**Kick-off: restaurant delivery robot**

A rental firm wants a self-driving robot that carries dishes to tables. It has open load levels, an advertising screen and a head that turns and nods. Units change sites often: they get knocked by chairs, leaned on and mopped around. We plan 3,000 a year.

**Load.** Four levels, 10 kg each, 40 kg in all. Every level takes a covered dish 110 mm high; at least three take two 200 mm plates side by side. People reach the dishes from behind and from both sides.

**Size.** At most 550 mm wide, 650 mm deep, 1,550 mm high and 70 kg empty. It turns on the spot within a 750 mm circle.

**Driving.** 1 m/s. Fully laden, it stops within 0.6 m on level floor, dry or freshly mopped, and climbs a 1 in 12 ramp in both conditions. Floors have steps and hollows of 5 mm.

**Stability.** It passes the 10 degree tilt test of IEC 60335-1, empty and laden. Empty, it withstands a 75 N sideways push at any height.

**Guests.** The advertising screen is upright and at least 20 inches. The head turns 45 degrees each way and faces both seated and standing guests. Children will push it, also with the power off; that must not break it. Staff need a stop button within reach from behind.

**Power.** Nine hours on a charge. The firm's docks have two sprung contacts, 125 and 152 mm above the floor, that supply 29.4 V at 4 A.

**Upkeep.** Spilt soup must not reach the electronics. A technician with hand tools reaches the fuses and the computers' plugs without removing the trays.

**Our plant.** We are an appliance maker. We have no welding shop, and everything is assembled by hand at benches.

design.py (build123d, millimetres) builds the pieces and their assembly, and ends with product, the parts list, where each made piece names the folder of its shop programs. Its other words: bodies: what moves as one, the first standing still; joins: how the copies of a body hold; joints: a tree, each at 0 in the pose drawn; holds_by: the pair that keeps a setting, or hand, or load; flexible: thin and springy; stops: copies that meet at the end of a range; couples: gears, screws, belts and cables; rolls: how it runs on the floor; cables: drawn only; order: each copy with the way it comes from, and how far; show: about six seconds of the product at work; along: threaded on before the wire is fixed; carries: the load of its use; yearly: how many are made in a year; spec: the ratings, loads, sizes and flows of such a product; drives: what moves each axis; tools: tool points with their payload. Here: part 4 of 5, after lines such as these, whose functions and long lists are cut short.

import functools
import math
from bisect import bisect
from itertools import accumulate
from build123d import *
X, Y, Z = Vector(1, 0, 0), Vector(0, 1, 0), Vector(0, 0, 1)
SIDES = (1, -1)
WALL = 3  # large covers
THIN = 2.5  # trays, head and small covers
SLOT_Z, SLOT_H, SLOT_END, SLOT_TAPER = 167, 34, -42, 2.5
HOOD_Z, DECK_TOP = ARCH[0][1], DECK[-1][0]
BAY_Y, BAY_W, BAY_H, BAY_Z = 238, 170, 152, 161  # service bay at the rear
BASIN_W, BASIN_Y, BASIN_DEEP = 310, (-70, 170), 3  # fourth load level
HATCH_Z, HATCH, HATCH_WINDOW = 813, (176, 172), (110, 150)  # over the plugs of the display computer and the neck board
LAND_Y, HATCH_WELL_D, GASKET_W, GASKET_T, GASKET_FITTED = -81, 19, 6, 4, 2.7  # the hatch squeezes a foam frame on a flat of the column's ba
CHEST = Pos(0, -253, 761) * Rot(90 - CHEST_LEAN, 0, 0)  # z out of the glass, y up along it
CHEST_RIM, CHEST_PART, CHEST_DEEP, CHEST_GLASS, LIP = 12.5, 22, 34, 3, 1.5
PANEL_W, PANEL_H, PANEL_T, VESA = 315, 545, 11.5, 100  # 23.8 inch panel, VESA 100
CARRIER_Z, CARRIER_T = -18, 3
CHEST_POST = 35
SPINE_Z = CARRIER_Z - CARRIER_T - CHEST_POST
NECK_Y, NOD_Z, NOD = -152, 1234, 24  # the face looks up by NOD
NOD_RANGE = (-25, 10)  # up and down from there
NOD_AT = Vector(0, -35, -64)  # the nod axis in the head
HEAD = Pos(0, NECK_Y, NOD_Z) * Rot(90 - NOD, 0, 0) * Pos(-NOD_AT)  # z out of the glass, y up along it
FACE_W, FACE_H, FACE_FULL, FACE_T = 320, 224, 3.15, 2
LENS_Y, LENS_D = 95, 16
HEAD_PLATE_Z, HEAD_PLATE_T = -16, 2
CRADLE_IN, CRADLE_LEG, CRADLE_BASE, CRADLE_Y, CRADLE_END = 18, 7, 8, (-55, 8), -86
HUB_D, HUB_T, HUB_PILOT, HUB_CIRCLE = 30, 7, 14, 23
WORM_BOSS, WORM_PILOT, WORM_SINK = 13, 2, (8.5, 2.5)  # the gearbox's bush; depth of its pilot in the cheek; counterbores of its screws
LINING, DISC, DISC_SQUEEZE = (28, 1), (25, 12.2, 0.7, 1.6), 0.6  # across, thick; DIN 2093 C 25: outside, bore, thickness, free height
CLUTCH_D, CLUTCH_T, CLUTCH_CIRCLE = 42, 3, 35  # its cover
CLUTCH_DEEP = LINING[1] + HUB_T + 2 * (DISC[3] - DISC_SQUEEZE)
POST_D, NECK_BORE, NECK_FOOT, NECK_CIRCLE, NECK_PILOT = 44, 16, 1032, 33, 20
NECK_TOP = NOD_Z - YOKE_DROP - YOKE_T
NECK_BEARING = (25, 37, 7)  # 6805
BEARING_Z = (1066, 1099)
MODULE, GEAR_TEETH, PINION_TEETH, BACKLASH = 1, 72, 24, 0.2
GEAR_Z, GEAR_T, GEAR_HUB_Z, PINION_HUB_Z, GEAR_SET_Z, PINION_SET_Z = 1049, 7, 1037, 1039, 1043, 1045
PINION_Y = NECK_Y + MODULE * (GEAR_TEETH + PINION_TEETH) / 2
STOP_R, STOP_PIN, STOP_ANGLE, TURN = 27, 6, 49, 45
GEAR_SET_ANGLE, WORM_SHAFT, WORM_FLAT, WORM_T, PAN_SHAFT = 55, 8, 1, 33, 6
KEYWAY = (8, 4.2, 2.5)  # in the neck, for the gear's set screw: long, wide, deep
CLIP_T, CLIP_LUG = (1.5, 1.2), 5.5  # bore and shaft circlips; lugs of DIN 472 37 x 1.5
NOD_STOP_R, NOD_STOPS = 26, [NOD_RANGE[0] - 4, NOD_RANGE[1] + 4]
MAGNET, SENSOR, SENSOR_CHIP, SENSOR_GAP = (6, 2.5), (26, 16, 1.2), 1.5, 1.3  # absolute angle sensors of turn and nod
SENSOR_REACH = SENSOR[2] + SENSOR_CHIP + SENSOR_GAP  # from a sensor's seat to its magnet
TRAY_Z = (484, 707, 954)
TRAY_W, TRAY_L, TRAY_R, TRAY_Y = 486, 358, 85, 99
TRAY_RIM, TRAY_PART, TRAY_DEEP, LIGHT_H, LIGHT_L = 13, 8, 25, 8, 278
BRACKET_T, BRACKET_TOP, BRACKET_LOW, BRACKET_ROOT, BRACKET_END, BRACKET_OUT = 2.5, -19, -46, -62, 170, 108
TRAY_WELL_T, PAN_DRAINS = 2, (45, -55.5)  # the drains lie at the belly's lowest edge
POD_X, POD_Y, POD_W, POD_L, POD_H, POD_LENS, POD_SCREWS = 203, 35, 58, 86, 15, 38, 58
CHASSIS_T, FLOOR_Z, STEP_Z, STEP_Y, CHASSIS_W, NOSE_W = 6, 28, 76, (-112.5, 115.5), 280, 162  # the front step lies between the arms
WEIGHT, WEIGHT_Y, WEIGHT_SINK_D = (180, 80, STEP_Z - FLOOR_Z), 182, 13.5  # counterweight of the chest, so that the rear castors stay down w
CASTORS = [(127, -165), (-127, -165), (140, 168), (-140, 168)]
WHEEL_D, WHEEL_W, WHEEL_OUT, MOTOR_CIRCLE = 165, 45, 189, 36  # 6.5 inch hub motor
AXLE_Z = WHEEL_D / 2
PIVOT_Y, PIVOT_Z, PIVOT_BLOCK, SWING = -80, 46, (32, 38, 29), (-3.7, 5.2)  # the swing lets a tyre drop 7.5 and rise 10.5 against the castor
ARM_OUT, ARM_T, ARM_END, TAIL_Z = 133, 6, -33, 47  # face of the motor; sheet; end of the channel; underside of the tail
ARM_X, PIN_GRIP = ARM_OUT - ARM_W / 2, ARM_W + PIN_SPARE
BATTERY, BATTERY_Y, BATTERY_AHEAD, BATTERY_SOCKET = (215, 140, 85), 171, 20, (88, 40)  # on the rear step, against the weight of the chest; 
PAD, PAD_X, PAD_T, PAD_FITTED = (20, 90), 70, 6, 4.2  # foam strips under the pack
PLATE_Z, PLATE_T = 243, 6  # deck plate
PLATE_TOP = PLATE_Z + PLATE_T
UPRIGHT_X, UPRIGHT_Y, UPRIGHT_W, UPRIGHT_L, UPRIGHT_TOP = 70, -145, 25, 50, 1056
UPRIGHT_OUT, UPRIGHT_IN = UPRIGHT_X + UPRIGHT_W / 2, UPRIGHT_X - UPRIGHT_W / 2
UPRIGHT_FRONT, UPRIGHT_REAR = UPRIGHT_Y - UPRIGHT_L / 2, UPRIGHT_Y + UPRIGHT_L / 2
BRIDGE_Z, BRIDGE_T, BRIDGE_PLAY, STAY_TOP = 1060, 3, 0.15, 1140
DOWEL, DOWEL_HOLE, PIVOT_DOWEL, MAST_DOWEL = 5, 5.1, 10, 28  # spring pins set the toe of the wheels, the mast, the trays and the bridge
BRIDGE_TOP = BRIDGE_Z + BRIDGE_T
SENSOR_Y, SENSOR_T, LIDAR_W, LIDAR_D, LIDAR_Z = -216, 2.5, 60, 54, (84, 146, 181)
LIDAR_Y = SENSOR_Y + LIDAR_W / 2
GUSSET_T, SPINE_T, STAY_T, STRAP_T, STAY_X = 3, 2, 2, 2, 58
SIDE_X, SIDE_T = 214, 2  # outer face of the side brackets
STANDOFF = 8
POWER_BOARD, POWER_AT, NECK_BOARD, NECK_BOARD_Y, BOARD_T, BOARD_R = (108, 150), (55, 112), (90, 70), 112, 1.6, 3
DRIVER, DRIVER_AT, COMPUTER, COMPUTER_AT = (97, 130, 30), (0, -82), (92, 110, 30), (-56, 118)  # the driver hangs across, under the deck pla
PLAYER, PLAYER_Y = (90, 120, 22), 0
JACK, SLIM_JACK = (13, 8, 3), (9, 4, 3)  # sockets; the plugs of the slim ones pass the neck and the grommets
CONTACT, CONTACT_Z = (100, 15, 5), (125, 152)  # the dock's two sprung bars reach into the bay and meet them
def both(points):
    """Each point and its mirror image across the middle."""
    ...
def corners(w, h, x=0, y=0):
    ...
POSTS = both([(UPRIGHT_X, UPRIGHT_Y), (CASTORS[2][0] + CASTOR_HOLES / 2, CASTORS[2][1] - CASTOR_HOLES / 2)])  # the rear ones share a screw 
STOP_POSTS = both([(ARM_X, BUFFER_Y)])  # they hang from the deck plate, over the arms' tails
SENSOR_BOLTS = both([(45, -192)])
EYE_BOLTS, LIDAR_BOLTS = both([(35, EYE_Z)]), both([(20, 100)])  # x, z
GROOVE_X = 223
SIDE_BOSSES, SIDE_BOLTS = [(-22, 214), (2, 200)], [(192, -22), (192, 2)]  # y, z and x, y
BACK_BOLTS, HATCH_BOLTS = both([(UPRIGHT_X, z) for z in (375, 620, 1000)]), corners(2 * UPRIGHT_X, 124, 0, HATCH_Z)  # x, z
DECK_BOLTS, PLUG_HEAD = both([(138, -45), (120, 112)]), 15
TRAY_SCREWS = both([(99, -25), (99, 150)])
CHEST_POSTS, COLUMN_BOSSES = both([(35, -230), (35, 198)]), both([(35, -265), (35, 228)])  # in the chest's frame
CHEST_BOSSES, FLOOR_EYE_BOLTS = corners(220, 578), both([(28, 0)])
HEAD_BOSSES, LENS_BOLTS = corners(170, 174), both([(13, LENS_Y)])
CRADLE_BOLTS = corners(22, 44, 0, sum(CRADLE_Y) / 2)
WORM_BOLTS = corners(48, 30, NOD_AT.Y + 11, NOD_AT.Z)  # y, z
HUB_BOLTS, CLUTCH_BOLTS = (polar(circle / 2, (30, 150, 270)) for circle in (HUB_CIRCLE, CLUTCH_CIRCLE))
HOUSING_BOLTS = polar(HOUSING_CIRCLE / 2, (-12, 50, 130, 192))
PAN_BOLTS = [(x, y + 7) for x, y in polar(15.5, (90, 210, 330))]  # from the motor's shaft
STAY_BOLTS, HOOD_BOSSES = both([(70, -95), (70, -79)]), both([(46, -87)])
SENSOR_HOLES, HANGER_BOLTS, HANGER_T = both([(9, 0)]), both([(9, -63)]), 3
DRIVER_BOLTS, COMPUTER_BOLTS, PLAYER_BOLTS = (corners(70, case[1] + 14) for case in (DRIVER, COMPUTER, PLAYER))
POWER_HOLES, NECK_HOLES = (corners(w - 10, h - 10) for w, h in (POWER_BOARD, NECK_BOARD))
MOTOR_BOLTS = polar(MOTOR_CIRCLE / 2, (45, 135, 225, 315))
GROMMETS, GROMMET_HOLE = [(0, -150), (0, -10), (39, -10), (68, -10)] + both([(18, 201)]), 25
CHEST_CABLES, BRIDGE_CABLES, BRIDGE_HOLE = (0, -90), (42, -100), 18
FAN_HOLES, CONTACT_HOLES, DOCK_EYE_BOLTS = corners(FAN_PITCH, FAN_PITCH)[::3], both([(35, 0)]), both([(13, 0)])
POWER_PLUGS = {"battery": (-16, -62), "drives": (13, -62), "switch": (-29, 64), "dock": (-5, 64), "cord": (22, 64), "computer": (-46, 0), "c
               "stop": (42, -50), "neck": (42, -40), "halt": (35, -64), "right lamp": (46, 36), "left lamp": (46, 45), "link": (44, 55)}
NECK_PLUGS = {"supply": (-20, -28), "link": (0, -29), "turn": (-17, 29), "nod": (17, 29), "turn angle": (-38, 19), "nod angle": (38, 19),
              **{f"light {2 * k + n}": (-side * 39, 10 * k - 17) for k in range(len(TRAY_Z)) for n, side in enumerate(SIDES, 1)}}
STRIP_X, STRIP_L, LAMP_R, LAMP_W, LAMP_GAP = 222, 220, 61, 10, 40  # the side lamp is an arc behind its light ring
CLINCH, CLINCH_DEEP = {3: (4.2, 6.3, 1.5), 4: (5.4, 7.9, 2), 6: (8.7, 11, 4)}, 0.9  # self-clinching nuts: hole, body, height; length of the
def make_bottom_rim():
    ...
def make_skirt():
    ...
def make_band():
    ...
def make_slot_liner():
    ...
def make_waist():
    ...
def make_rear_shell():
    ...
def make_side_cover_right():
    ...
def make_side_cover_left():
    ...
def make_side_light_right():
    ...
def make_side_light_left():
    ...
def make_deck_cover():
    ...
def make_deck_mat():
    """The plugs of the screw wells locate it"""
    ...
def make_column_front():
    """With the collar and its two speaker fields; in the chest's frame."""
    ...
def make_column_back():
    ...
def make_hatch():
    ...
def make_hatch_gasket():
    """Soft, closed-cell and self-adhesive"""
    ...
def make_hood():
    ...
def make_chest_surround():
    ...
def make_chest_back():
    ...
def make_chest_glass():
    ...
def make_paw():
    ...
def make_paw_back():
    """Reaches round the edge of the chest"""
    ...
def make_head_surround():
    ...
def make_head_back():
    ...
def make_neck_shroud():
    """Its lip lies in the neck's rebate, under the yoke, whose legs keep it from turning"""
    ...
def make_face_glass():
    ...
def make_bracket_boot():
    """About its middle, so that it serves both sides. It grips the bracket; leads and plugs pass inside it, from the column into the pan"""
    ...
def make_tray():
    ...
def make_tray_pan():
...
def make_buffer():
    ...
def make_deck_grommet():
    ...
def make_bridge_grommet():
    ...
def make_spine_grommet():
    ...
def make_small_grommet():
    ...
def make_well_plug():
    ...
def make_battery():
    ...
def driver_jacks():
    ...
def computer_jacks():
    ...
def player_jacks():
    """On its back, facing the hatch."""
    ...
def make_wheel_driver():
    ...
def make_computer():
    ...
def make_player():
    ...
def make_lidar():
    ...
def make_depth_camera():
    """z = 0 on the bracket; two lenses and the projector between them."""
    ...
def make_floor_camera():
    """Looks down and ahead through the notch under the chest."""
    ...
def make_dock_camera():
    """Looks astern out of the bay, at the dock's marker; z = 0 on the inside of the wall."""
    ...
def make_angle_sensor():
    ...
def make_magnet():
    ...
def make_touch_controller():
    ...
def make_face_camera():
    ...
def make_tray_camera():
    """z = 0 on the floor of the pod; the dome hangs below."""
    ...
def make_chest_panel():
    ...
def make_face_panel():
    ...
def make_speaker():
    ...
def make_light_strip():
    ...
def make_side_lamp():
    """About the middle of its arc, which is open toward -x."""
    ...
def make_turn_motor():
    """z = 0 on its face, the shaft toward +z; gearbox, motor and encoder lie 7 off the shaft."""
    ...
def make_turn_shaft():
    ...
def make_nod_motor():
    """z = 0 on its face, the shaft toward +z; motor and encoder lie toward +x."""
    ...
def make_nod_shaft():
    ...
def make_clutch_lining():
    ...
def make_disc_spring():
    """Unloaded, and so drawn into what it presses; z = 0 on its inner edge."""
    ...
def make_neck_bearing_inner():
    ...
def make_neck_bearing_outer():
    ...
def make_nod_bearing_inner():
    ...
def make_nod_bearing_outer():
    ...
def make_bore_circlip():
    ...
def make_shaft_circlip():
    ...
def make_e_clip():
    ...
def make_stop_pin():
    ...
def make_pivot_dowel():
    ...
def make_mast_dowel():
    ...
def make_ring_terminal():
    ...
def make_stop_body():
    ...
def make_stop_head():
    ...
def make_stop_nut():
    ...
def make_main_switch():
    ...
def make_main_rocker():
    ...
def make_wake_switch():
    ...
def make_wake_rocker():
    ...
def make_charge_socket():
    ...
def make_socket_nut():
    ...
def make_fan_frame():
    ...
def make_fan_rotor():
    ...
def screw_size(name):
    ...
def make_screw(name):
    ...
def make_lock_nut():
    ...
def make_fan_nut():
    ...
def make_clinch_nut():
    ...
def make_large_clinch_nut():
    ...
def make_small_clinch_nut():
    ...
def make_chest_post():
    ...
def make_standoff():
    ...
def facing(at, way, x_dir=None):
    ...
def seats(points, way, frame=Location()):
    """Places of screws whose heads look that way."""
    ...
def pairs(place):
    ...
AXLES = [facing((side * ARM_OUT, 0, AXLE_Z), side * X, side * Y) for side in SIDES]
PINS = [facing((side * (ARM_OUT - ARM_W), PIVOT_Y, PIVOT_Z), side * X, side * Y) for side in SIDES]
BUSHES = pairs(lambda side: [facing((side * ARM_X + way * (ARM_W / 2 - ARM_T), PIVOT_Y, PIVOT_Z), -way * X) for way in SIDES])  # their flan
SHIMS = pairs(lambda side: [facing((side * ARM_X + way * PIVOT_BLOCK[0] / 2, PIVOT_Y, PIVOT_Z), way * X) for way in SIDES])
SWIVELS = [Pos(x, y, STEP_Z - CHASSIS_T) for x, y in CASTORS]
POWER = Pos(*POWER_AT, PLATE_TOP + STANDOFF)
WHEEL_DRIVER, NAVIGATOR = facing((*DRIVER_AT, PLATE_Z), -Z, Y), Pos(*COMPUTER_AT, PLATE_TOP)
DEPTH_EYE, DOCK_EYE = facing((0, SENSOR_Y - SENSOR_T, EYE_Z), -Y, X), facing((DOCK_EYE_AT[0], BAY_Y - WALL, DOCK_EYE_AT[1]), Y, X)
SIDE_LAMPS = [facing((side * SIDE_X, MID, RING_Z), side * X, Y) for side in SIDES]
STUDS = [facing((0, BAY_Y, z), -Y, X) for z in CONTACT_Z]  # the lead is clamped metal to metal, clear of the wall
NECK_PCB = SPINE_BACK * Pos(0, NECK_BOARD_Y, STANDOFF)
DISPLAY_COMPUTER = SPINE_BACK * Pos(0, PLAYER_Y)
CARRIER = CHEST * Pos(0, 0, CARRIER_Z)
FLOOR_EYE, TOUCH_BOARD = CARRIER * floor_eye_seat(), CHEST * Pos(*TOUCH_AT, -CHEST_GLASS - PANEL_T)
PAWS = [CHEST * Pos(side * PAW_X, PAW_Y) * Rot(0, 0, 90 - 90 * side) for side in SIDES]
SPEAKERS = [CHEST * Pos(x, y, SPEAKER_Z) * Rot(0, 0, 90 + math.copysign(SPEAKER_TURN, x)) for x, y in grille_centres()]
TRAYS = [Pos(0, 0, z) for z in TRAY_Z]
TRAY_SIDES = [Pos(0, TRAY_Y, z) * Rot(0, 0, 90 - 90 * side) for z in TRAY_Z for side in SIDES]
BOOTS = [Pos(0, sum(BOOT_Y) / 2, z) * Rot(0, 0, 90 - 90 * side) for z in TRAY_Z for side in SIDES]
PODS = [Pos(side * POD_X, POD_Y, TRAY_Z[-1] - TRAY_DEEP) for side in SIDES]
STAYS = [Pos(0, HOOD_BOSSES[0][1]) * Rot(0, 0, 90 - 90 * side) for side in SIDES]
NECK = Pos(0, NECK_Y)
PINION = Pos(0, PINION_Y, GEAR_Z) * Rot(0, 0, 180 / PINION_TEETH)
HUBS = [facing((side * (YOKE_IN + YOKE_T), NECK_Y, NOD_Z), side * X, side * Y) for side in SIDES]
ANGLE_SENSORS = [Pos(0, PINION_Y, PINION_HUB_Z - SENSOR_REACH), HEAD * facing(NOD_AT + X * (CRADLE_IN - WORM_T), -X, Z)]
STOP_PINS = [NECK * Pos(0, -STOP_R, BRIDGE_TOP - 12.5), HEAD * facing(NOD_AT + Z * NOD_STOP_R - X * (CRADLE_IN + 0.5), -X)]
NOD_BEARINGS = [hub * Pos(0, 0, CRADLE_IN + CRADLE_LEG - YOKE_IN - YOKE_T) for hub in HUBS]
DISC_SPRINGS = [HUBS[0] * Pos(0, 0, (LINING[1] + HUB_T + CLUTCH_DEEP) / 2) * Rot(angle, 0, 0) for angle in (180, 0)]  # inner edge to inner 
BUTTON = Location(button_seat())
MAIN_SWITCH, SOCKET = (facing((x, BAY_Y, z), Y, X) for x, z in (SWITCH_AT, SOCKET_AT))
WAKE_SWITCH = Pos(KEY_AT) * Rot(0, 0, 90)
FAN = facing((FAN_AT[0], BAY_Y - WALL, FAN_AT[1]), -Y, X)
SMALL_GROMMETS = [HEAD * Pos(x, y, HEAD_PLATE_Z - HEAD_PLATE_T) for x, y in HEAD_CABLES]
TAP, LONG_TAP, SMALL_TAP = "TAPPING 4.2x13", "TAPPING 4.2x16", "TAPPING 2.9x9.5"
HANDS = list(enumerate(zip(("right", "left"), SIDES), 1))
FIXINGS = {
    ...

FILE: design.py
    "nod motor": ("ISO7380 M4x10", seats(sideways(WORM_BOLTS, CRADLE_IN + CRADLE_LEG - WORM_SINK[1]), X, HEAD)),
    "idle hub": ("ISO4762 M3x10", seats(level(HUB_BOLTS, HUB_T), Z, HUBS[1])),
    "clutch": ("ISO4762 M3x16", seats(level(CLUTCH_BOLTS, CLUTCH_DEEP + CLUTCH_T), Z, HUBS[0])),
    "nod shaft": ("ISO4026 M4x10", seats([(0, WORM_SHAFT / 2 - WORM_FLAT + 10, LINING[1] + HUB_T / 2)], Y, HUBS[0])),
    **{f"{name} sensor": ("ISO7380 M3x6", seats(level(SENSOR_HOLES, SENSOR[2]), Z, place)) for name, place in zip(("turn", "nod"), ANGLE_SENSORS)},
    "hanger": ("ISO7380 M3x6", seats(level(HANGER_BOLTS, BRIDGE_Z - HANGER_T), -Z)),
    "head plate": ("ISO7380 M4x10", seats(level(CRADLE_BOLTS, HEAD_PLATE_Z), Z, HEAD)),
    "face camera": ("ISO7380 M3x6", seats(level(LENS_BOLTS, HEAD_PLATE_Z - HEAD_PLATE_T), -Z, HEAD)),
    "head back": (TAP, seats(level(HEAD_BOSSES, HEAD_PLATE_Z - HEAD_PLATE_T - THIN), -Z, HEAD)),
    "gear": ("ISO4026 M4x10", seats([(NECK_BEARING[0] / 2 - KEYWAY[2] + 10, 0, GEAR_SET_Z)], X, NECK * Rot(0, 0, GEAR_SET_ANGLE))),
    "pinion": ("ISO4026 M4x6", seats([(0, PAN_SHAFT / 2 - 0.5 + 6, PINION_SET_Z - GEAR_Z)], Y, PINION)),
    "column back": ("ISO7380 M4x10", seats(upright_at(BACK_BOLTS, UPRIGHT_REAR + THIN), Y)),
    "hatch": ("ISO7380 M4x12", seats(upright_at(HATCH_BOLTS, UPRIGHT_REAR + 2 * THIN), Y)),
    **{f"tray {k}": (TAP, seats(level(TRAY_SCREWS, BRACKET_TOP - BRACKET_T - TRAY_WELL_T), -Z, tray)) for k, tray in enumerate(TRAYS, 1)},
    "pods": (SMALL_TAP, [p for pod in PODS for p in seats([(0, side * POD_SCREWS / 2, THIN) for side in SIDES], Z, pod)]),
}
# Self-clinching nuts, where a sheet is thinner than its screws: the copy, the thread and the places.
CLINCHED = [
    *[row for k, (hand, side) in HANDS for row in (
        (f"{hand.title()} side bracket-1", 4, seats([(side * x, y, PLATE_Z - SIDE_T) for x, y in SIDE_BOLTS], -Z)),
        (f"{hand.title()} side bracket-1", 3, seats([(side * GROOVE_X, SLOT_END + THIN + SIDE_T, SLOT_Z)], Y)),
        (f"Hood stay-{k}", 4, seats(level(STAY_BOLTS[k - 1::2], BRIDGE_TOP + STAY_T), Z)))],
    ("Spine-1", 4, seats(level(shifted(PLAYER_BOLTS, (0, PLAYER_Y)), SPINE_Z), Z, CHEST)),
    ("Spine-1", 3, seats(level(shifted(NECK_HOLES, (0, NECK_BOARD_Y)), SPINE_Z), Z, CHEST)),
    ("Bridge-1", 4, seats(level(HOUSING_BOLTS, BRIDGE_Z), -Z, NECK)),
    ("Spine-1", 6, pairs(lambda side: seats(sideways(spine_bolts(), side * (UPRIGHT_IN - SPINE_T)), -side * X, CHEST))),
    ("Sensor bracket-1", 4, seats(level(SENSOR_BOLTS, STEP_Z + SENSOR_T), Z)),
]
FIXINGS |= {f"M{d} nuts of {sheet}": (f"CLINCH M{d}", spots) for sheet, d, spots in CLINCHED}
# A machine screw that has no lock nut is bought with a nylon locking patch (DIN 267-28).
SCREW_KINDS = {"ISO7380": "Button screw", "ISO4762": "Cap screw", "ISO10642": "Countersunk screw", "ISO4026": "Set screw"}
FASTENERS = {size: f"{SCREW_KINDS[size.split()[0]]} {size.split()[1]}, nylon patch" for size, _ in FIXINGS.values() if size.split()[0] in SCREW_KINDS} | {
    "ISO7380 M6x40": "Button screw M6x40", TAP: "Cover screw", LONG_TAP: "Long cover screw", SMALL_TAP: "Small cover screw", "ISO7040 M6": "Lock nut", "ISO4032 M3": "Fan nut",
    **{f"CLINCH M{d}": f"Clinch nut M{d}" for d in CLINCH}}


def places(size):
    return [place for kind, spots in FIXINGS.values() if kind == size for place in spots]


def screws(size):
    screw = make_screw(size)
    return [place * screw for place in places(size)]


if __name__ == "__main__":
    castor_plate, castor_fork, castor_wheel, pivot_block, bush, pin, clip = make_castor_plate(), make_castor_fork(), make_castor_wheel(), make_pivot_block(), make_bush(), make_pivot_pin(), make_e_clip()
    stator, rotor, tyre, shim, buffer, boot, disc_spring = make_motor_stator(), make_motor_rotor(), make_tyre(), make_shim(), make_buffer(), make_bracket_boot(), make_disc_spring()
    post, upright, grommet, lamp, contact, speaker, chest_post = make_post(), make_upright(), make_deck_grommet(), make_side_lamp(), make_contact_bar(), make_speaker(), make_chest_post()
    right_bracket, left_bracket, tray, pan, mat = make_tray_bracket_right(), make_tray_bracket_left(), make_tray(), make_tray_pan(), make_tray_mat()
    light, strip, pod, tray_camera, paw, paw_back, stay = make_tray_light(), make_light_strip(), make_camera_pod(), make_tray_camera(), make_paw(), make_paw_back(), make_hood_stay()
    neck_inner, neck_outer, nod_inner, nod_outer = make_neck_bearing_inner(), make_neck_bearing_outer(), make_nod_bearing_inner(), make_nod_bearing_outer()
    lock_nut, fan_nut, nut_m4, nut_m3, standoff = make_lock_nut(), make_fan_nut(), make_clinch_nut(), make_small_clinch_nut(), make_standoff()
    bridge_grommet, small_grommet, pad, plug, terminal = make_bridge_grommet(), make_small_grommet(), make_battery_pad(), make_well_plug(), make_ring_terminal()
    nut_m6, pivot_dowel, mast_dowel, stop_pin, sensor, magnet = make_large_clinch_nut(), make_pivot_dowel(), make_mast_dowel(), make_stop_pin(), make_angle_sensor(), make_magnet()
    assembly = Compound(children=[
        Location() * make_chassis(),  # Chassis-1
        Pos(0, WEIGHT_Y, FLOOR_Z - CHASSIS_T) * make_counterweight(),  # Counterweight-1
        *[place * castor_plate for place in SWIVELS],  # Castor plate
        *[place * castor_fork for place in SWIVELS],  # Castor fork
        *[place * Location(castor_axle()) * castor_wheel for place in SWIVELS],  # Castor wheel
        *[Pos(side * ARM_X, PIVOT_Y, FLOOR_Z) * pivot_block for side in SIDES],  # Pivot block
        Location() * make_arm_right(),  # Right arm-1
        Location() * make_arm_left(),  # Left arm-1
        *[place * bush for place in BUSHES],  # Bush
        *[place * shim for place in SHIMS],  # Shim ring
        *[place * pin for place in PINS],  # Pivot pin
        *[place * Pos(0, 0, PIN_GRIP + 0.025) * clip for place in PINS],  # E-clip
        *[place * stator for place in AXLES],  # Hub motor stator
        *[place * rotor for place in AXLES],  # Hub motor rotor
        *[place * tyre for place in AXLES],  # Tyre
        *[Pos(x, y, z) * buffer for z in (FLOOR_Z, TAIL_Z + ARM_T) for x, y in STOP_POSTS],  # Buffer
        *[Pos(side * PAD_X, BATTERY_Y, STEP_Z) * pad for side in SIDES],  # Battery pad
        Pos(0, BATTERY_Y, STEP_Z + PAD_FITTED) * make_battery(),  # Battery-1
        Pos(0, BATTERY_Y, STEP_Z) * make_battery_strap(),  # Battery strap-1
        Location() * make_sensor_bracket(),  # Sensor bracket-1
        Pos(0, LIDAR_Y) * make_lidar(),  # Lidar-1
        DEPTH_EYE * make_depth_camera(),  # Depth camera-1
        *[Pos(x, y, STEP_Z) * post for x, y in POSTS + STOP_POSTS],  # Post
        Location() * make_deck_plate(),  # Deck plate-1
        *[Pos(x, y, PLATE_Z) * grommet for x, y in GROMMETS],  # Grommet
        WHEEL_DRIVER * make_wheel_driver(),  # Wheel driver-1
        NAVIGATOR * make_computer(),  # Navigation computer-1
        POWER * make_power_board(),  # Power board-1
        Location() * make_side_bracket_right(),  # Right side bracket-1
        Location() * make_side_bracket_left(),  # Left side bracket-1
        *[place * lamp for place in SIDE_LAMPS],  # Side lamp
        Location() * make_side_cover_right(),  # Right side cover-1
        Location() * make_side_cover_left(),  # Left side cover-1
        Location() * make_side_light_right(),  # Right light ring-1
        Location() * make_side_light_left(),  # Left light ring-1
        Location() * make_bottom_rim(),  # Bottom rim-1
        Location() * make_skirt(),  # Skirt-1
        Location() * make_band(),  # Band-1
        Location() * make_slot_liner(),  # Slot liner-1
        Location() * make_waist(),  # Waist-1
        Location() * make_rear_shell(),  # Rear shell-1
        *[facing((0, BAY_Y, z), Y, X) * contact for z in CONTACT_Z],  # Contact bar
        *[place * Pos(0, 0, STANDOFF) * terminal for place in STUDS],  # Ring terminal
        DOCK_EYE * make_dock_camera(),  # Dock camera-1
        MAIN_SWITCH * make_main_switch(),  # Main switch-1
        MAIN_SWITCH * make_main_rocker(),  # Main rocker-1
        SOCKET * make_charge_socket(),  # Charge socket-1
        SOCKET * Pos(0, 0, -WALL) * Rot(180, 0, 0) * make_socket_nut(),  # Socket nut-1
        FAN * make_fan_frame(),  # Fan frame-1
        FAN * make_fan_rotor(),  # Fan rotor-1
        Location() * make_deck_cover(),  # Deck cover-1
        Pos(0, 0, DECK_TOP - BASIN_DEEP) * make_deck_mat(),  # Deck mat-1
        *[Pos(x, y, DECK_TOP - BASIN_DEEP) * plug for x, y in DECK_BOLTS],  # Well plug
        WAKE_SWITCH * make_wake_switch(),  # Wake switch-1
        WAKE_SWITCH * make_wake_rocker(),  # Wake rocker-1
        Location() * make_gusset_right(),  # Right gusset-1
        Location() * make_gusset_left(),  # Left gusset-1
        *[Pos(side * UPRIGHT_X, UPRIGHT_Y, PLATE_TOP) * upright for side in SIDES],  # Upright
        CHEST * make_spine(),  # Spine-1
        CHEST * Pos(*CHEST_CABLES, SPINE_Z - SPINE_T) * make_spine_grommet(),  # Spine grommet-1
        DISPLAY_COMPUTER * make_player(),  # Display computer-1
        NECK_PCB * make_neck_board(),  # Neck board-1
        CHEST * make_column_front(),  # Column front-1
        *[place * speaker for place in SPEAKERS],  # Speaker
        Location() * make_column_back(),  # Column back-1
        Location() * make_hatch(),  # Hatch-1
        facing((0, LAND_Y + GASKET_FITTED, HATCH_Z), -Y, X) * make_hatch_gasket(),  # Hatch gasket-1
        *[CHEST * Pos(x, y, SPINE_Z) * chest_post for x, y in CHEST_POSTS],  # Chest post
        CARRIER * make_chest_carrier(),  # Chest carrier-1
        *[place * small_grommet for place in SMALL_GROMMETS],  # Small grommet

        CHEST * Pos(0, 0, -CHEST_GLASS) * make_chest_panel(),  # Chest display-1
        TOUCH_BOARD * make_touch_controller(),  # Touch controller-1
        FLOOR_EYE * make_floor_camera(),  # Floor camera-1
        CHEST * make_chest_surround(),  # Chest surround-1
        CHEST * make_chest_back(),  # Chest back-1
        CHEST * make_chest_glass(),  # Chest glass-1
        *[place * paw for place in PAWS],  # Paw
        *[place * paw_back for place in PAWS],  # Paw back
        *[place * right_bracket for place in TRAYS],  # Right tray bracket
        *[place * left_bracket for place in TRAYS],  # Left tray bracket
        *[place * boot for place in BOOTS],  # Bracket boot
        *[place * tray for place in TRAYS],  # Tray
        *[place * pan for place in TRAYS],  # Tray pan
        *[place * Pos(0, 0, -TRAY_PART) * mat for place in TRAYS],  # Tray mat
        *[place * light for place in TRAY_SIDES],  # Tray light
        *[place * Pos(STRIP_X, 0, THIN - TRAY_DEEP) * strip for place in TRAY_SIDES],  # Light strip
        *[place * pod for place in PODS],  # Camera pod
        *[place * Pos(0, 0, 2 - POD_H) * tray_camera for place in PODS],  # Tray camera
        Location() * make_bridge(),  # Bridge-1
        *[Pos(x, y, BRIDGE_Z) * bridge_grommet for x, y in both([BRIDGE_CABLES])],  # Bridge grommet
        *[place * stay for place in STAYS],  # Hood stay
        Location() * make_hood(),  # Hood-1
        BUTTON * make_stop_body(),  # Stop button body-1
        BUTTON * make_stop_head(),  # Stop button head-1
        BUTTON * Pos(0, 0, -WALL) * Rot(180, 0, 0) * make_stop_nut(),  # Stop button nut-1
        NECK * Pos(0, 0, BRIDGE_TOP) * make_neck_housing(),  # Neck housing-1
        *[NECK * Pos(0, 0, z) * neck_outer for z in BEARING_Z],  # Neck bearing outer ring
        *[NECK * Pos(0, 0, z) * neck_inner for z in BEARING_Z],  # Neck bearing inner ring
        NECK * Pos(0, 0, BEARING_Z[0] + NECK_BEARING[2]) * make_bearing_spacer(),  # Bearing spacer-1
        NECK * Pos(0, 0, BEARING_Z[1] + NECK_BEARING[2]) * make_bore_circlip(),  # Bore circlip-1
        NECK * Pos(0, 0, NECK_TOP) * Rot(0, 0, GEAR_SET_ANGLE) * make_neck_tube(),  # Neck tube-1
        NECK * Pos(0, 0, GEAR_Z) * make_neck_gear(),  # Neck gear-1
        *[place * stop_pin for place in STOP_PINS],  # Stop pin
        NECK * Pos(0, 0, GEAR_HUB_Z - CLIP_T[1]) * make_shaft_circlip(),  # Shaft circlip-1
        facing((0, PINION_Y, BRIDGE_TOP), -Z, X) * make_turn_motor(),  # Turn motor-1
        PINION * Pos(0, 0, BRIDGE_TOP - GEAR_Z) * Rot(0, 180, 0) * make_turn_shaft(),  # Turn motor shaft-1
        PINION * make_pinion(),  # Pinion-1
        NECK * Pos(0, 0, NECK_TOP) * make_yoke(),  # Yoke-1
        Pos(0, NECK_Y, NOD_Z) * make_neck_shroud(),  # Neck shroud-1
        HUBS[0] * make_clutch_lining(),  # Clutch lining-1
        HUBS[0] * make_nod_hub(),  # Nod hub-1
        *[place * disc_spring for place in DISC_SPRINGS],  # Disc spring
        HUBS[0] * make_clutch_cover(),  # Clutch cover-1
        HUBS[1] * make_idle_hub(),  # Idle hub-1
        Location() * make_sensor_hanger(),  # Sensor hanger-1
        *[place * sensor for place in ANGLE_SENSORS],  # Angle sensor
        *[place * Pos(0, 0, SENSOR_REACH) * magnet for place in ANGLE_SENSORS],  # Magnet
        *[place * nod_inner for place in NOD_BEARINGS],  # Nod bearing inner ring
        *[place * nod_outer for place in NOD_BEARINGS],  # Nod bearing outer ring
        HEAD * make_motor_cheek(),  # Motor cheek-1
        HEAD * make_idle_cheek(),  # Idle cheek-1
        HEAD * facing(NOD_AT + X * CRADLE_IN, X, Y) * make_nod_motor(),  # Nod motor-1
        facing((CRADLE_IN, NECK_Y, NOD_Z), X, Y) * make_nod_shaft(),  # Nod motor shaft-1
        HEAD * Pos(0, 0, HEAD_PLATE_Z) * make_head_plate(),  # Head plate-1
        HEAD * Pos(0, LENS_Y, HEAD_PLATE_Z) * make_face_camera(),  # Face camera-1
        HEAD * Pos(0, 0, -FACE_T) * make_face_panel(),  # Face display-1
        HEAD * make_face_glass(),  # Face glass-1
        HEAD * make_head_surround(),  # Head surround-1
        HEAD * make_head_back(),  # Head back-1
        *screws("ISO7380 M3x6"),  # Button screw M3x6, nylon patch
        *screws("ISO7380 M3x8"),  # Button screw M3x8, nylon patch
        *screws("ISO7380 M3x16"),  # Button screw M3x16, nylon patch
        *screws("ISO7380 M4x6"),  # Button screw M4x6, nylon patch
        *screws("ISO7380 M4x8"),  # Button screw M4x8, nylon patch
        *screws("ISO7380 M4x10"),  # Button screw M4x10, nylon patch
        *screws("ISO7380 M4x12"),  # Button screw M4x12, nylon patch
        *screws("ISO7380 M6x8"),  # Button screw M6x8, nylon patch
        *screws("ISO7380 M6x10"),  # Button screw M6x10, nylon patch
        *screws("ISO7380 M6x12"),  # Button screw M6x12, nylon patch
        *screws("ISO7380 M6x20"),  # Button screw M6x20, nylon patch
        *screws("ISO7380 M6x35"),  # Button screw M6x35, nylon patch
        *screws("ISO7380 M6x40"),  # Button screw M6x40
        *screws("ISO4762 M3x10"),  # Cap screw M3x10, nylon patch
        *screws("ISO4762 M3x16"),  # Cap screw M3x16, nylon patch
        *screws("ISO4762 M6x12"),  # Cap screw M6x12, nylon patch
        *screws("ISO10642 M6x20"),  # Countersunk screw M6x20, nylon patch
        *screws("ISO4026 M4x6"),  # Set screw M4x6, nylon patch
        *screws("ISO4026 M4x10"),  # Set screw M4x10, nylon patch
        *screws(TAP),  # Cover screw
        *screws(LONG_TAP),  # Long cover screw
        *screws(SMALL_TAP),  # Small cover screw
        *[place * lock_nut for place in places("ISO7040 M6")],  # Lock nut
        *[place * fan_nut for place in places("ISO4032 M3")],  # Fan nut
        *[place * pivot_dowel for place in places("Pivot dowel")],  # Pivot dowel
        *[place * mast_dowel for place in places("Mast dowel")],  # Mast dowel
        *[place * nut_m6 for place in places("CLINCH M6")],  # Clinch nut M6
        *[place * nut_m4 for place in places("CLINCH M4")],  # Clinch nut M4
        *[place * nut_m3 for place in places("CLINCH M3")],  # Clinch nut M3
        *[place * standoff for place in places("Standoff")],  # Standoff
    ])


# ================================================================ product
def xyz(v):
    return [round(c, 4) + 0.0 for c in Vector(v)]


def point(frame, x=0, y=0, z=0):
    return (frame * Pos(x, y, z)).position


def way_of(frame, way=Z):
    return point(frame, *way) - frame.position


def made(folder, material, finish):
    return {"folder": folder, "material": material, "finish": finish}


def bought(name, material, finish, grams, *threads):
    return {"bought": name, "material": material, "finish": finish, "grams": grams, **({"threads": [t for group in threads for t in group]} if threads else {})}


def threads(d, points, way, length, male=False):
    pitch = {3: 0.5, 4: 0.7}.get(d, 1)
    return [{"male": male, "d": d, "pitch": pitch, "from": xyz(p), "to": xyz(Vector(p) + way * length)} for p in points]


def copies(name, *numbers):
    return [f"{name}-{k}" for k in numbers]


def fixing(*uses):
    """The copies of the fasteners that hold these things."""
    names, count = [], {}
    for use, (size, spots) in FIXINGS.items():
        first = count.get(size, 0)
        count[size] = first + len(spots)
        if use in uses:
            names += copies(FASTENERS.get(size, size), *range(first + 1, count[size] + 1))
    return names


def put(names, way=None, travel=None):
    names = [names] if isinstance(names, str) else names
    return {"put": names, **({"from": xyz(way), "travel": travel} if way else {})}


def fasten(*uses, then=()):
    """Steps that drive these fasteners home, one for each direction; then lists the further moves of a right-hand one on its way out."""
    found = []
    for use in uses:
        size, spots = FIXINGS[use]
        travel = (screw_size(size)[2] if "x" in size else MAST_DOWEL if "dowel" in size else 8) + 6
        ways = {}
        for name, spot in zip(fixing(use), spots):
            ways.setdefault((*xyz(way_of(spot)), math.copysign(1, spot.position.X) if then else 0), []).append(name)
        for (*way, side), names in ways.items():
            found.append({"put": names, "path": [xyz(Vector(way) * travel), *[xyz((side * x, y, z)) for x, y, z in then]]} if then else put(names, Vector(way), travel))
    return found


def nuts_of(sheet):
    return [use for use in FIXINGS if use.endswith(f"nuts of {sheet}")]


def group(name, *group_steps):
    return {"group": name, "steps": list(group_steps)}


def cable(d, finish, *route):
    """A cable along straights between corners, bent at 3.2 diameters. A name in the route is the body of the points after it."""
    body, marks = "base", []
    for item in route:
        if isinstance(item, str):
            body = item
        else:
            marks.append((body, Vector(item)))
    ways = [(b - a).normalized() for (_, a), (_, b) in zip(marks, marks[1:])]
    through = [(*marks[0], ways[0])]
    for (body, corner), a, b in zip(marks[1:], ways, ways[1:]):
        reach = 3.2 * d * math.tan(math.radians(a.get_angle(b)) / 2)
        through += [(body, corner - a * reach, a), (body, corner + b * reach, b)]
    through.append((*marks[-1], ways[-1]))
    return {"d": d, "finish": finish, "through": [[body, xyz(p), xyz(way)] for body, p, way in through]}


def twin(*route):
    """A red and a black core side by side."""
    return [cable(1.5, finish, *[Vector(p) + (X + Z) * apart for p in route]) for finish, apart in ((RED, 0.55), (BLACK, -0.55))]


def power_plug(name, z):
    """Up from a plug of the power board to that height."""
    p = point(POWER, *POWER_PLUGS[name], BOARD_T)
    return p, (p.X, p.Y, z)


def neck_plug(name, out):
    return point(NECK_PCB, *NECK_PLUGS[name], BOARD_T), point(NECK_PCB, *NECK_PLUGS[name], BOARD_T + out)


def lead(place, socket, out):
    """From a socket of a bought unit straight out, far enough for its plug and the first bend."""
    at, way, size = (*socket, SLIM_JACK)[:3]
    return [point(place, *(Vector(at) + way * (size[2] + run))) for run in (0, out)]


def player_plug(name, out):
    return lead(DISPLAY_COMPUTER, player_jacks()[name], out)


def computer_plug(name, out):
    return lead(NAVIGATOR, computer_jacks()[name], out)


def driver_plug(name, out):
    return lead(WHEEL_DRIVER, driver_jacks()[name], out)


def main_plug(name, hole):
    """Level out of a lying XT60, to above its grommet."""
    p = point(POWER, *POWER_PLUGS[name], BOARD_T + 4.2)
    return p, (p.X, hole[1], p.Z)


def up_the_neck(x, y):
    """Through the hollow neck, with a loop below it for the turn, and on between the nod motor and the cradle."""
    return ((x + 20, NECK_Y + 30, NECK_FOOT - 75), (x, NECK_Y + y, NECK_FOOT - 35), "neck", (x, NECK_Y + y, NECK_TOP + 12), "head", point(HEAD, x, -64, -34))


def into_tray(side, z, lift):
    """Under the bracket, out through its boot and downhill to the pan's drains, then along the front of the pan."""
    x = UPRIGHT_OUT + 11.5
    return [(side * u, y, z + h + lift) for u, y, h in ((44, -101, BRACKET_ROOT + 3), (x, -101, BRACKET_ROOT + 3), (x, -100, -32), (x, -45, -42), (150, -50, -18), (200, -50, -18))]


def from_contact(stud, x):
    """From the ring terminal of a dock bar, up behind the pack and over it."""
    p = point(stud, 12, 0, STANDOFF + 1.8)
    return p, (x, p.Y, p.Z), (x, p.Y, 174), (x, 195, 174)


def up_the_column(x, z):
    return (x, -30, z), (x, -135, z), (x, -135, 420)


PACK_PLUG = Vector(BATTERY_SOCKET) + (0, BATTERY_Y, STEP_Z + PAD_FITTED + BATTERY[2] + 6)
SOCKET_Z, LOOM_Z = PLATE_TOP + COMPUTER[2] / 2 + 1, 287
FRONT_HOLE, MIDDLE_HOLE, PACK_HOLE, DRIVES_HOLE = GROMMETS[:4]
BLACK, RED, GREY, BLUE, YELLOW = "black rubber", "red plastic", "grey plastic", "blue plastic", "yellow plastic"
WHITE, DARK, GLOW, ZINC = "white plastic", "#2c2c2e plastic", "#7fd4ff plastic", "zinc steel"
PLATE, SHEET, ALLOY = "mild steel S235", "steel DC01", "aluminium 6061-T6"
HUB_MOTOR = "brushless hub motor 6.5 inch, 24 V 5 A, 5 N m, with solid tyre, Hall sensors and 4096-count encoder"
CASTOR = "swivel castor, top plate 60 x 60, 50 x 22 polyurethane, 40 kg"
TURN_MOTOR, NOD_MOTOR = "gear motor 37 mm, 24 V, 35 rpm, 0.7 N m, encoder", "worm gear motor 24 V 10 rpm, 3.5 N m, 58 x 40, with encoder and long 8 mm D-shaft"
STOP_BUTTON, FAN_UNIT = "latching mushroom stop switch, 16 mm hole, turn to release, two NC contacts of 5 A", "axial fan 40 x 40 x 10, 12 V 1 W, 11 m3/h"
MAIN_ROCKER, WAKE_ROCKER = "rocker switch 31 x 25, 1-pole, 16 A", "sealed rocker switch 15 x 11, 1-pole, 3 A, IP65, with panel gasket"
DC_SOCKET, NOD_UNIT = "DC barrel socket, panel 5.5 x 2.5, M12, 30 V 5 A", "flanged ball bearing F6801, 12 x 21 x 5"
FRONT_OF_CHEST, FRONT_OF_HEAD = way_of(CHEST), way_of(HEAD)
FOUR = range(1, len(CASTORS) + 1)

product = {
    "name": "Restaurant delivery robot",
    "yearly": 3000,
    "pieces": {
        "Chassis": made("chassis", PLATE, ZINC),
        "Pivot block": made("pivot_block", ALLOY, "aluminium"),
        "Right arm": made("arm_right", PLATE, ZINC),
        "Left arm": made("arm_left", PLATE, ZINC),
        "Pivot pin": made("pivot_pin", "cold-heading steel C10C", ZINC),
        "Neck shroud": made("neck_shroud", "ABS", DARK),
        "Clutch cover": made("clutch_cover", ALLOY, "aluminium"),
        "Bracket boot": made("bracket_boot", "silicone", DARK),
        "Battery pad": made("battery_pad", "foam", BLACK),
        "Battery strap": made("battery_strap", SHEET, ZINC),
        "Sensor bracket": made("sensor_bracket", SHEET, ZINC),
        "Post": made("post", ALLOY, "aluminium"),
        "Deck plate": made("deck_plate", PLATE, ZINC),
        "Power board": made("power_board", "FR4", "green plastic"),
        "Right side bracket": made("side_bracket_right", SHEET, ZINC),
        "Left side bracket": made("side_bracket_left", SHEET, ZINC),
        "Right side cover": made("side_cover_right", "ABS", WHITE),
        "Left side cover": made("side_cover_left", "ABS", WHITE),
        "Right light ring": made("side_light_right", "PC", GLOW),
        "Left light ring": made("side_light_left", "PC", GLOW),
        "Bottom rim": made("bottom_rim", "ABS", "#77787b plastic"),
        "Skirt": made("skirt", "ABS", WHITE),
        "Band": made("band", "ABS", "#77787b plastic"),
        "Slot liner": made("slot_liner", "ABS", "black plastic"),
        "Waist": made("waist", "ABS", WHITE),
        "Rear shell": made("rear_shell", "PC-ABS V0", WHITE),
        "Contact bar": made("contact_bar", "brass C360", "nickel"),
        "Deck cover": made("deck_cover", "PC-ABS V0", DARK),
        "Deck mat": made("deck_mat", "silicone", DARK),
        "Right gusset": made("gusset_right", SHEET, ZINC),
        "Left gusset": made("gusset_left", SHEET, ZINC),
        "Upright": made("upright", "aluminium 6063-T6", "aluminium"),
        "Spine": made("spine", SHEET, ZINC),
        "Neck board": made("neck_board", "FR4", "green plastic"),
        "Column front": made("column_front", "ABS", WHITE),
        "Column back": made("column_back", "ABS", DARK),
        "Chest carrier": made("chest_carrier", "aluminium 5052-H32", "aluminium"),
        "Chest surround": made("chest_surround", "ABS", WHITE),
        "Chest back": made("chest_back", "ABS", WHITE),
        "Paw": made("paw", "ABS", WHITE),
        "Paw back": made("paw_back", "ABS", WHITE),
        "Right tray bracket": made("tray_bracket_right", "high-strength steel S500MC", "black paint"),
        "Left tray bracket": made("tray_bracket_left", "high-strength steel S500MC", "black paint"),
        "Tray": made("tray", "PC-ABS", DARK),
        "Tray pan": made("tray_pan", "PC-ABS", DARK),
        "Tray mat": made("tray_mat", "silicone", DARK),
        "Tray light": made("tray_light", "PC", GLOW),
        "Camera pod": made("camera_pod", "ABS", DARK),
        "Bridge": made("bridge", SHEET, ZINC),
        "Hood stay": made("hood_stay", SHEET, ZINC),
        "Hood": made("hood", "PC-ABS", "#19191b plastic"),
        "Neck housing": made("neck_housing", ALLOY, "aluminium"),
        "Bearing spacer": made("bearing_spacer", ALLOY, "aluminium"),
        "Neck tube": made("neck_tube", ALLOY, "black paint"),
        "Neck gear": made("neck_gear", ALLOY, "aluminium"),
        "Pinion": made("pinion", "brass C360", "brass"),
        "Yoke": made("yoke", SHEET, "black paint"),
        "Nod hub": made("nod_hub", "stainless steel 303", "stainless steel"),
        "Motor cheek": made("motor_cheek", "aluminium 6063-T6", "aluminium"),
        "Idle cheek": made("idle_cheek", "aluminium 6063-T6", "aluminium"),
        "Head plate": made("head_plate", SHEET, ZINC),
        "Head surround": made("head_surround", "ABS", WHITE),
        "Head back": made("head_back", "ABS", DARK),
        "Counterweight": made("counterweight", "cast iron", "black paint"),
        "Hatch": made("hatch", "ABS", DARK),
        "Idle hub": made("idle_hub", "stainless steel 303", "stainless steel"),
        "Sensor hanger": made("sensor_hanger", SHEET, ZINC),
        "Hatch gasket": made("hatch_gasket", "foam", BLACK),
        "Hub motor stator": bought(HUB_MOTOR, "steel", "steel", 1350, threads(6, level(MOTOR_BOLTS, 0), Z, 10)),
        "Hub motor rotor": bought(HUB_MOTOR, "aluminium", "black paint", 1050),
        "Tyre": bought(HUB_MOTOR, "rubber", BLACK, 400),
        "Castor plate": bought(CASTOR, ZINC, ZINC, 86),
        "Castor fork": bought(CASTOR, ZINC, ZINC, 93),
        "Castor wheel": bought(CASTOR, "polyurethane", "#303032 plastic", 36),
        "Bush": bought("flanged plain bush 10 x 12 x 7, flange 18, plastic", "filled pa6 with solid lubricant", "dark grey plastic", 0.56),
        "Shim ring": bought("shim ring 10 x 16 x 1, steel, DIN 988", "steel strip, cold rolled", "steel", 0.96),
        "Buffer": bought("self-adhesive rubber buffer 20 x 10", "rubber", BLACK, 4),
        "Grommet": bought("push-in rubber grommet for a 25 mm hole, 6 mm panel", "rubber", BLACK, 2.7),
        "Bridge grommet": bought("push-in rubber grommet for an 18 mm hole, 3 mm panel", "rubber", BLACK, 1),
        "Well plug": bought("push-in silicone hole plug for an 11 mm hole, head 15", "silicone", DARK, 1.1),
        "Spine grommet": bought("push-in rubber grommet for a 30 mm hole, 2 mm panel", "rubber", BLACK, 1.8),
        "Small grommet": bought("push-in rubber grommet for an 18 mm hole, 2 mm panel", "rubber", BLACK, 0.9),
        "Battery": bought("lithium-ion pack 25.9 V 35 Ah, 7S, with protection board and thermistor", "cells in a plastic case", BLUE, 4400),
        "Lidar": bought("2D scanning lidar, 12 V 3 W, 270 degrees, Ethernet", "aluminium and pc", "black plastic", 260, threads(4, upright_at(LIDAR_BOLTS, -LIDAR_W / 2), Y, 8)),
        "Depth camera": bought("stereo depth camera, USB 5 V 2 W", "aluminium and glass", "black plastic", 45, threads(3, [(x, 0, 0) for x, _ in EYE_BOLTS], Z, 6)),
        "Floor camera": bought("small stereo depth camera, USB 5 V 1.5 W", "aluminium and glass", "black plastic", 25, threads(3, level(FLOOR_EYE_BOLTS, 0), Z, 6)),
        "Dock camera": bought("wide-angle infrared camera module with illuminator, USB 5 V 1 W", "pc and glass", "black plastic", 8, threads(3, level(DOCK_EYE_BOLTS, 0), -Z, 6)),
        "Face camera": bought("camera module, USB 5 V 0.5 W", "pc and glass", "#3a3a3c plastic", 8, threads(3, [(x, 0, 0) for x, _ in LENS_BOLTS], Z, 6)),
        "Tray camera": bought("wide-angle dome camera module, USB 5 V 0.5 W", "pc and glass", "black plastic", 15),
        "Wheel driver": bought("two-channel hub motor servo driver, 24 V, 15 A a channel, CAN, with a dynamic brake that shorts the phases when it has no power", "aluminium", "black anodised aluminium", 420),
        "Navigation computer": bought("fanless computer with inertial unit, CAN and Wi-Fi, 12 V 12 W", "aluminium", "aluminium", 450),
        "Display computer": bought("Android player with two display outputs and amplifier, 12 V 8 W", "aluminium", "aluminium", 280),
        "Chest display": bought("23.8 inch LCD module, VESA 100, 12 V 16 W", "glass and steel", "black plastic", 2600, threads(4, level(corners(VESA, VESA), CARRIER_Z + CHEST_GLASS), Z, 8)),
        "Face display": bought("11.6 inch LCD module with touch sensor, 12 V 4 W", "glass and steel", "black plastic", 330),
        "Chest glass": bought("23.8 inch projected-capacitive touch glass 3 mm, tempered, smoked, with flat tail and foam tape", "glass", "#0b0c10 plastic", 1550),
        "Touch controller": bought("self-adhesive controller board for a projected-capacitive touch glass, USB 5 V 0.5 W", "fr4", "green plastic", 6),
        "Face glass": bought("tempered cover glass 2 mm, smoked, with foam tape", "glass", "#060607 plastic", 320),
        "Speaker": bought("full-range loudspeaker 40 mm, 4 ohm, 5 W", "steel", "black plastic", 45),
        "Light strip": bought("self-adhesive constant-current LED strip 220 mm, 24 V (20 to 30 V) 0.6 W, with sockets", "polyimide", WHITE, 4),
        "Side lamp": bought("self-adhesive arc of 15 addressable RGB LEDs, 132 across, 5 V 2 W", "fr4", WHITE, 10),
        "Turn motor": bought(TURN_MOTOR, "steel", ZINC, 175, threads(3, [(x, -y, 0) for x, y in PAN_BOLTS], -Z, 4)),
        "Turn motor shaft": bought(TURN_MOTOR, "steel", "steel", 7),
        "Nod motor": bought(NOD_MOTOR, "steel", ZINC, 370, threads(4, [(y - NOD_AT.Y, z - NOD_AT.Z, 0) for y, z in WORM_BOLTS], -Z, 6),
                            threads(3, [(0, x, -WORM_T) for x, _ in SENSOR_HOLES], Z, 6)),
        "Nod motor shaft": bought(NOD_MOTOR, "steel", "steel", 12),
        "Clutch lining": bought("friction washer 14.2 x 28 x 1, organic lining, dry friction 0.35", "resin-bonded friction material", "dark grey plastic", 0.9),
        "Disc spring": bought("disc spring DIN 2093 C, 25 x 12.2 x 0.7, 600 N", "spring steel 51CrV4", "phosphated, dark grey", 2.05) | {"flexible": True},
        "Neck bearing outer ring": {"bought": "BEARING 6805"},
        "Neck bearing inner ring": {"bought": "BEARING 6805"},
        "Nod bearing outer ring": bought(NOD_UNIT, "steel", "steel", 5),
        "Nod bearing inner ring": bought(NOD_UNIT, "steel", "steel", 2),
        "Bore circlip": bought("retaining ring for bores DIN 472, 37 x 1.5", "spring steel", "blackened steel", 3.7),
        "Shaft circlip": bought("retaining ring for shafts DIN 471, 25 x 1.2", "spring steel", "blackened steel", 1.9),
        "E-clip": {"bought": "DIN6799 8"},
        "Stop pin": {"bought": "ISO2338 6x12"},
        "Pivot dowel": bought(f"spring pin ISO 8752, {DOWEL} x {PIVOT_DOWEL}", "spring steel", "blackened steel", 0.9),
        "Mast dowel": bought(f"spring pin ISO 8752, {DOWEL} x {MAST_DOWEL}", "spring steel", "blackened steel", 2.6),
        "Angle sensor": bought("absolute magnetic angle sensor board, 12 bits in one turn, analogue output, 5 V 0.04 W", "fr4", "green plastic", 1.5),
        "Magnet": bought("disc magnet 6 x 2.5, magnetised across its diameter", "neodymium", "nickel", 0.5),
        "Ring terminal": bought("crimp ring terminal M3, 1.5 mm2, tinned", "copper", "tin", 0.9),
        "Stop button body": bought(STOP_BUTTON, "pa6", YELLOW, 10, threads(16, [(0, 0, 0)], -Z, 10, male=True)),
        "Stop button head": bought(STOP_BUTTON, "pa6", RED, 6),
        "Stop button nut": bought(STOP_BUTTON, "pa6", GREY, 1.5, threads(16, [(0, 0, 0)], Z, 4)),
        "Main switch": bought(MAIN_ROCKER, "pa66", "black plastic", 9.4),
        "Main rocker": bought(MAIN_ROCKER, "pa66", "black plastic", 3.1),
        "Wake switch": bought(WAKE_ROCKER, "pa66", "black plastic", 1.5),
        "Wake rocker": bought(WAKE_ROCKER, "pa66", "black plastic", 0.4),
        "Charge socket": bought(DC_SOCKET, "pa6, glass-filled", "black plastic", 2.6, threads(12, [(0, 0, 0)], -Z, 14, male=True)),
        "Socket nut": bought(DC_SOCKET, "brass", "nickel", 2, threads(12, [(0, 0, 0)], Z, 4.3)),
        "Fan frame": bought(FAN_UNIT, "pbt, glass-filled", "black plastic", 10),
        "Fan rotor": bought(FAN_UNIT, "pbt, glass-filled", "dark grey plastic", 7),
        "Chest post": bought("hexagon standoff M6 x 35, female-female, 10 across flats, steel", "steel", ZINC, 16, threads(6, [(0, 0, 0)], Z, CHEST_POST)),
        "Standoff": bought("hexagon standoff M3 x 8, male-female, 5.5 across flats, brass", "brass", "brass", 1.7, threads(3, [(0, 0, 0)], -Z, 4, male=True), threads(3, [(0, 0, STANDOFF)], -Z, 6)),
        **{name: {"bought": size} for size, name in FASTENERS.items()},
    },
    "bodies": {
        "base": ["Chassis-1"],
        **{f"{hand} arm": [f"{hand.title()} arm-1", f"Hub motor stator-{k}", f"Castor plate-{k}", f"Buffer-{k + 2}", *copies("Bush", 2 * k - 1, 2 * k), *fixing(f"{hand} motor", f"{hand} castor")]
           for k, (hand, _) in HANDS},
        **{f"{hand} wheel": [f"Hub motor rotor-{k}", f"Tyre-{k}"] for k, (hand, _) in HANDS},
        **{f"castor {k}": [f"Castor fork-{k}"] for k in FOUR},
        **{f"castor wheel {k}": [f"Castor wheel-{k}"] for k in FOUR},
        "neck": ["Neck tube-1", "Neck gear-1", "Stop pin-1", "Shaft circlip-1", "Yoke-1", "Neck shroud-1", "Clutch lining-1", "Clutch cover-1", "Idle hub-1", "Magnet-2", "Nod bearing inner ring-2",
                 *copies("Disc spring", 1, 2), *copies("Neck bearing inner ring", 1, 2), *fixing("yoke", "idle hub", "clutch", "gear")],
        "nod hub": ["Nod hub-1", "Nod motor shaft-1", "Nod bearing inner ring-1", *fixing("nod shaft")],
        "pinion": ["Pinion-1", "Turn motor shaft-1", "Magnet-1", *fixing("pinion")],
        "head": ["Motor cheek-1", "Idle cheek-1", "Nod motor-1", "Head plate-1", "Face camera-1", "Face display-1", "Face glass-1", "Head surround-1", "Head back-1", *copies("Nod bearing outer ring", 1, 2),
                 *copies("Small grommet", 1, 2), "Stop pin-2", "Angle sensor-2", *fixing("nod motor", "nod sensor", "head plate", "face camera", "head back")],
        "fan": ["Fan rotor-1"],
        "stop button": ["Stop button head-1"],
        "main rocker": ["Main rocker-1"],
        "wake rocker": ["Wake rocker-1"],
    },
    # Where it says press, the neck's bearings are push fits between shoulders and circlips, and the clinch nuts bite in with their serrations
    # Where it says glue, glasses and face display lie on foam tape, and buffers, pads, gasket, lamps, strips and the touch controller on their own adhesive; neither layer is drawn
    "joins": [
        *[join for k, (hand, _) in HANDS for join in (
            [f"Bush-{2 * k - 1}", f"{hand.title()} arm-1", "press"], [f"Bush-{2 * k}", f"{hand.title()} arm-1", "press"], [f"Buffer-{k + 2}", f"{hand.title()} arm-1", "glue"],
            [f"E-clip-{k}", f"Pivot pin-{k}", "snap"], [f"Buffer-{k}", "Chassis-1", "glue"],
            [f"{hand.title()} light ring-1", f"{hand.title()} side cover-1", "glue"], [f"Side lamp-{k}", f"{hand.title()} side bracket-1", "glue"],
            [f"Paw-{k}", f"Paw back-{k}", "glue"], [f"Tray camera-{k}", f"Camera pod-{k}", "glue"],
            [f"Neck bearing outer ring-{k}", "Neck housing-1", "press"], [f"Neck bearing inner ring-{k}", "Neck tube-1", "press"],
            [f"Nod bearing outer ring-{k}", ("Motor cheek-1", "Idle cheek-1")[k - 1], "press"],
            [f"Stop pin-{k}", ("Neck gear-1", "Idle cheek-1")[k - 1], "press"], [f"Magnet-{k}", ("Pinion-1", "Idle hub-1")[k - 1], "glue"],
            [f"Bridge grommet-{k}", "Bridge-1", "snap"], [f"Small grommet-{k}", "Head plate-1", "snap"])],
        *[[f"{name}-{k}", f"Tray pan-{(k + 1) // 2}", "glue"] for name in ("Tray light", "Light strip") for k in range(1, len(TRAY_SIDES) + 1)],
        *[[f"Tray mat-{k}", f"Tray-{k}", "rests"] for k in (1, 2, 3)],
        *[[f"Grommet-{k}", "Deck plate-1", "snap"] for k in range(1, len(GROMMETS) + 1)],
        *[[f"Well plug-{k}", "Deck cover-1", "press"] for k in range(1, len(DECK_BOLTS) + 1)],
        *[[pin, "Chassis-1", "press"] for pin in fixing("pivot dowels")],
        *[[pin, f"Upright-{1 if spot.position.X > 0 else 2}", "press"] for pin, spot in zip(fixing("mast dowels", "bridge dowels"), places("Mast dowel"))],
        ["Spine grommet-1", "Spine-1", "snap"], ["Touch controller-1", "Chest display-1", "glue"],
        ["Deck mat-1", "Deck cover-1", "rests"], ["Battery pad-1", "Chassis-1", "glue"], ["Battery pad-2", "Chassis-1", "glue"],
        *[[nut, sheet, "press"] for sheet, d, _ in CLINCHED for nut in fixing(f"M{d} nuts of {sheet}")],
        ["Main switch-1", "Rear shell-1", "snap"], ["Wake switch-1", "Deck cover-1", "snap"],
        ["Chest glass-1", "Chest surround-1", "glue"], ["Face glass-1", "Head surround-1", "glue"], ["Face display-1", "Face glass-1", "glue"],
        ["Bore circlip-1", "Neck housing-1", "snap"], ["Shaft circlip-1", "Neck tube-1", "snap"], ["Clutch lining-1", "Yoke-1", "glue"], ["Hatch gasket-1", "Hatch-1", "glue"],
        *[[f"Bracket boot-{k}", "Column back-1", "press"] for k in range(1, len(BOOTS) + 1)],
    ],

    "joints": [
        # On the floor, its castor and its tyre set each arm; a tyre drops toward its buffer only over a dip.
        *[{"name": f"{hand} suspension", "type": "hinge", "on": "base", "moves": f"{hand} arm", "at": [side * ARM_X, PIVOT_Y, PIVOT_Z], "axis": [1, 0, 0], "range": list(SWING)}
          for _, (hand, side) in HANDS],
        *[{"name": f"{hand} wheel", "type": "hinge", "on": f"{hand} arm", "moves": f"{hand} wheel", "at": [side * (WHEEL_OUT - WHEEL_W / 2), 0, AXLE_Z], "axis": [1, 0, 0]} for _, (hand, side) in HANDS],
        *[{"name": f"swivel {k}", "type": "hinge", "on": body, "moves": f"castor {k}", "at": xyz(place.position), "axis": [0, 0, 1]}
          for k, body, place in zip(FOUR, ("right arm", "left arm", "base", "base"), SWIVELS)],
        *[{"name": f"castor wheel {k}", "type": "hinge", "on": f"castor {k}", "moves": f"castor wheel {k}", "at": xyz(place.position + castor_axle().origin), "axis": [1, 0, 0]} for k, place in enumerate(SWIVELS, 1)],
        # The stop pin meets the end of its slot 4 degrees past this range.
        {"name": "head turn", "type": "hinge", "on": "base", "moves": "neck", "at": [0, NECK_Y, BEARING_Z[1]], "axis": [0, 0, 1], "range": [-TURN, TURN]},
        {"name": "pinion", "type": "hinge", "on": "base", "moves": "pinion", "at": [0, PINION_Y, GEAR_Z], "axis": [0, 0, 1]},
        # So does the nod's stop pin. The head stays 18 mm or more off the hood wherever it is driven.
        {"name": "head nod", "type": "hinge", "on": "nod hub", "moves": "head", "at": [0, NECK_Y, NOD_Z], "axis": [1, 0, 0], "range": list(NOD_RANGE)},
        # A hand on the head slips the clutch as far as that stop pin, which then takes the load; the angle sensor reads past the clutch.
        {"name": "nod clutch", "type": "hinge", "on": "neck", "moves": "nod hub", "at": xyz(HUBS[0].position), "axis": [1, 0, 0], "range": NOD_STOPS, "holds_by": ["Nod hub-1", "Disc spring-1"]},
        {"name": "fan", "type": "hinge", "on": "base", "moves": "fan", "at": xyz(FAN.position), "axis": [0, 1, 0]},
        {"name": "stop button", "type": "slide", "on": "base", "moves": "stop button", "at": xyz(BUTTON.position), "axis": xyz(-way_of(BUTTON)), "range": [0, 4],
         "holds_by": ["Stop button head-1", "Stop button body-1"]},
        *[{"name": f"{name} switch", "type": "hinge", "on": "base", "moves": f"{name} rocker", "at": xyz(point(place, z=1)), "axis": xyz(way_of(place, Y)), "range": [0, 16],
           "holds_by": [f"{name.title()} rocker-1", f"{name.title()} switch-1"]} for name, place in (("main", MAIN_SWITCH), ("wake", WAKE_SWITCH))],
    ],
    "stops": [stop for k, (hand, _) in HANDS for stop in ({"joint": f"{hand} suspension", "at": SWING[1], "between": [f"Buffer-{k + 2}", f"Post-{k + 4}"]},
                                                        {"joint": f"{hand} suspension", "at": SWING[0], "between": [f"{hand.title()} arm-1", f"Buffer-{k}"]})]
    + [{"joint": "nod clutch", "at": end, "between": ["Stop pin-2", "Yoke-1"]} for end in NOD_STOPS],
    "couples": [{"follows": "pinion", "drive": "head turn", "ratio": -GEAR_TEETH / PINION_TEETH, "between": ["Pinion-1", "Neck gear-1"]}],
    "drives": [
        *[{"joint": f"{hand} wheel", "by": [f"Hub motor stator-{k}", f"Hub motor rotor-{k}"], "rated": 5, "peak": 12, "speed": 695} for k, (hand, _) in HANDS],  # 1 m/s
        # The neck board's current limit sets the turn's peak, and the clutch the nod's: 28 N and 42 N at the head's edge.
        {"joint": "head turn", "by": ["Turn motor-1", "Turn motor shaft-1"], "rated": 1.9, "peak": 2.4, "speed": 60},
        {"joint": "head nod", "by": ["Nod motor-1", "Nod motor shaft-1"], "rated": 2.4, "peak": 2.7, "speed": 48},  # the worm locks itself, but a hand can slip the clutch
    ],
    "tools": [{"on": name, "at": at, "payload_kg": 10} for name, at in [*[(f"Tray-{k}", [0, TRAY_Y, z - TRAY_PART]) for k, z in enumerate(TRAY_Z, 1)], ("Deck cover-1", [0, sum(BASIN_Y) / 2, DECK_TOP - BASIN_DEEP])]],
    "carries": [{"on": [name], "newtons": 98} for name in (*copies("Tray", 1, 2, 3), "Deck cover-1")],
    "rolls": {"along": [0, -1, 0], "wheels": [[f"{hand} wheel", f"Tyre-{k}"] for k, (hand, _) in HANDS] + [[f"castor wheel {k}", f"Castor wheel-{k}"] for k in FOUR]},
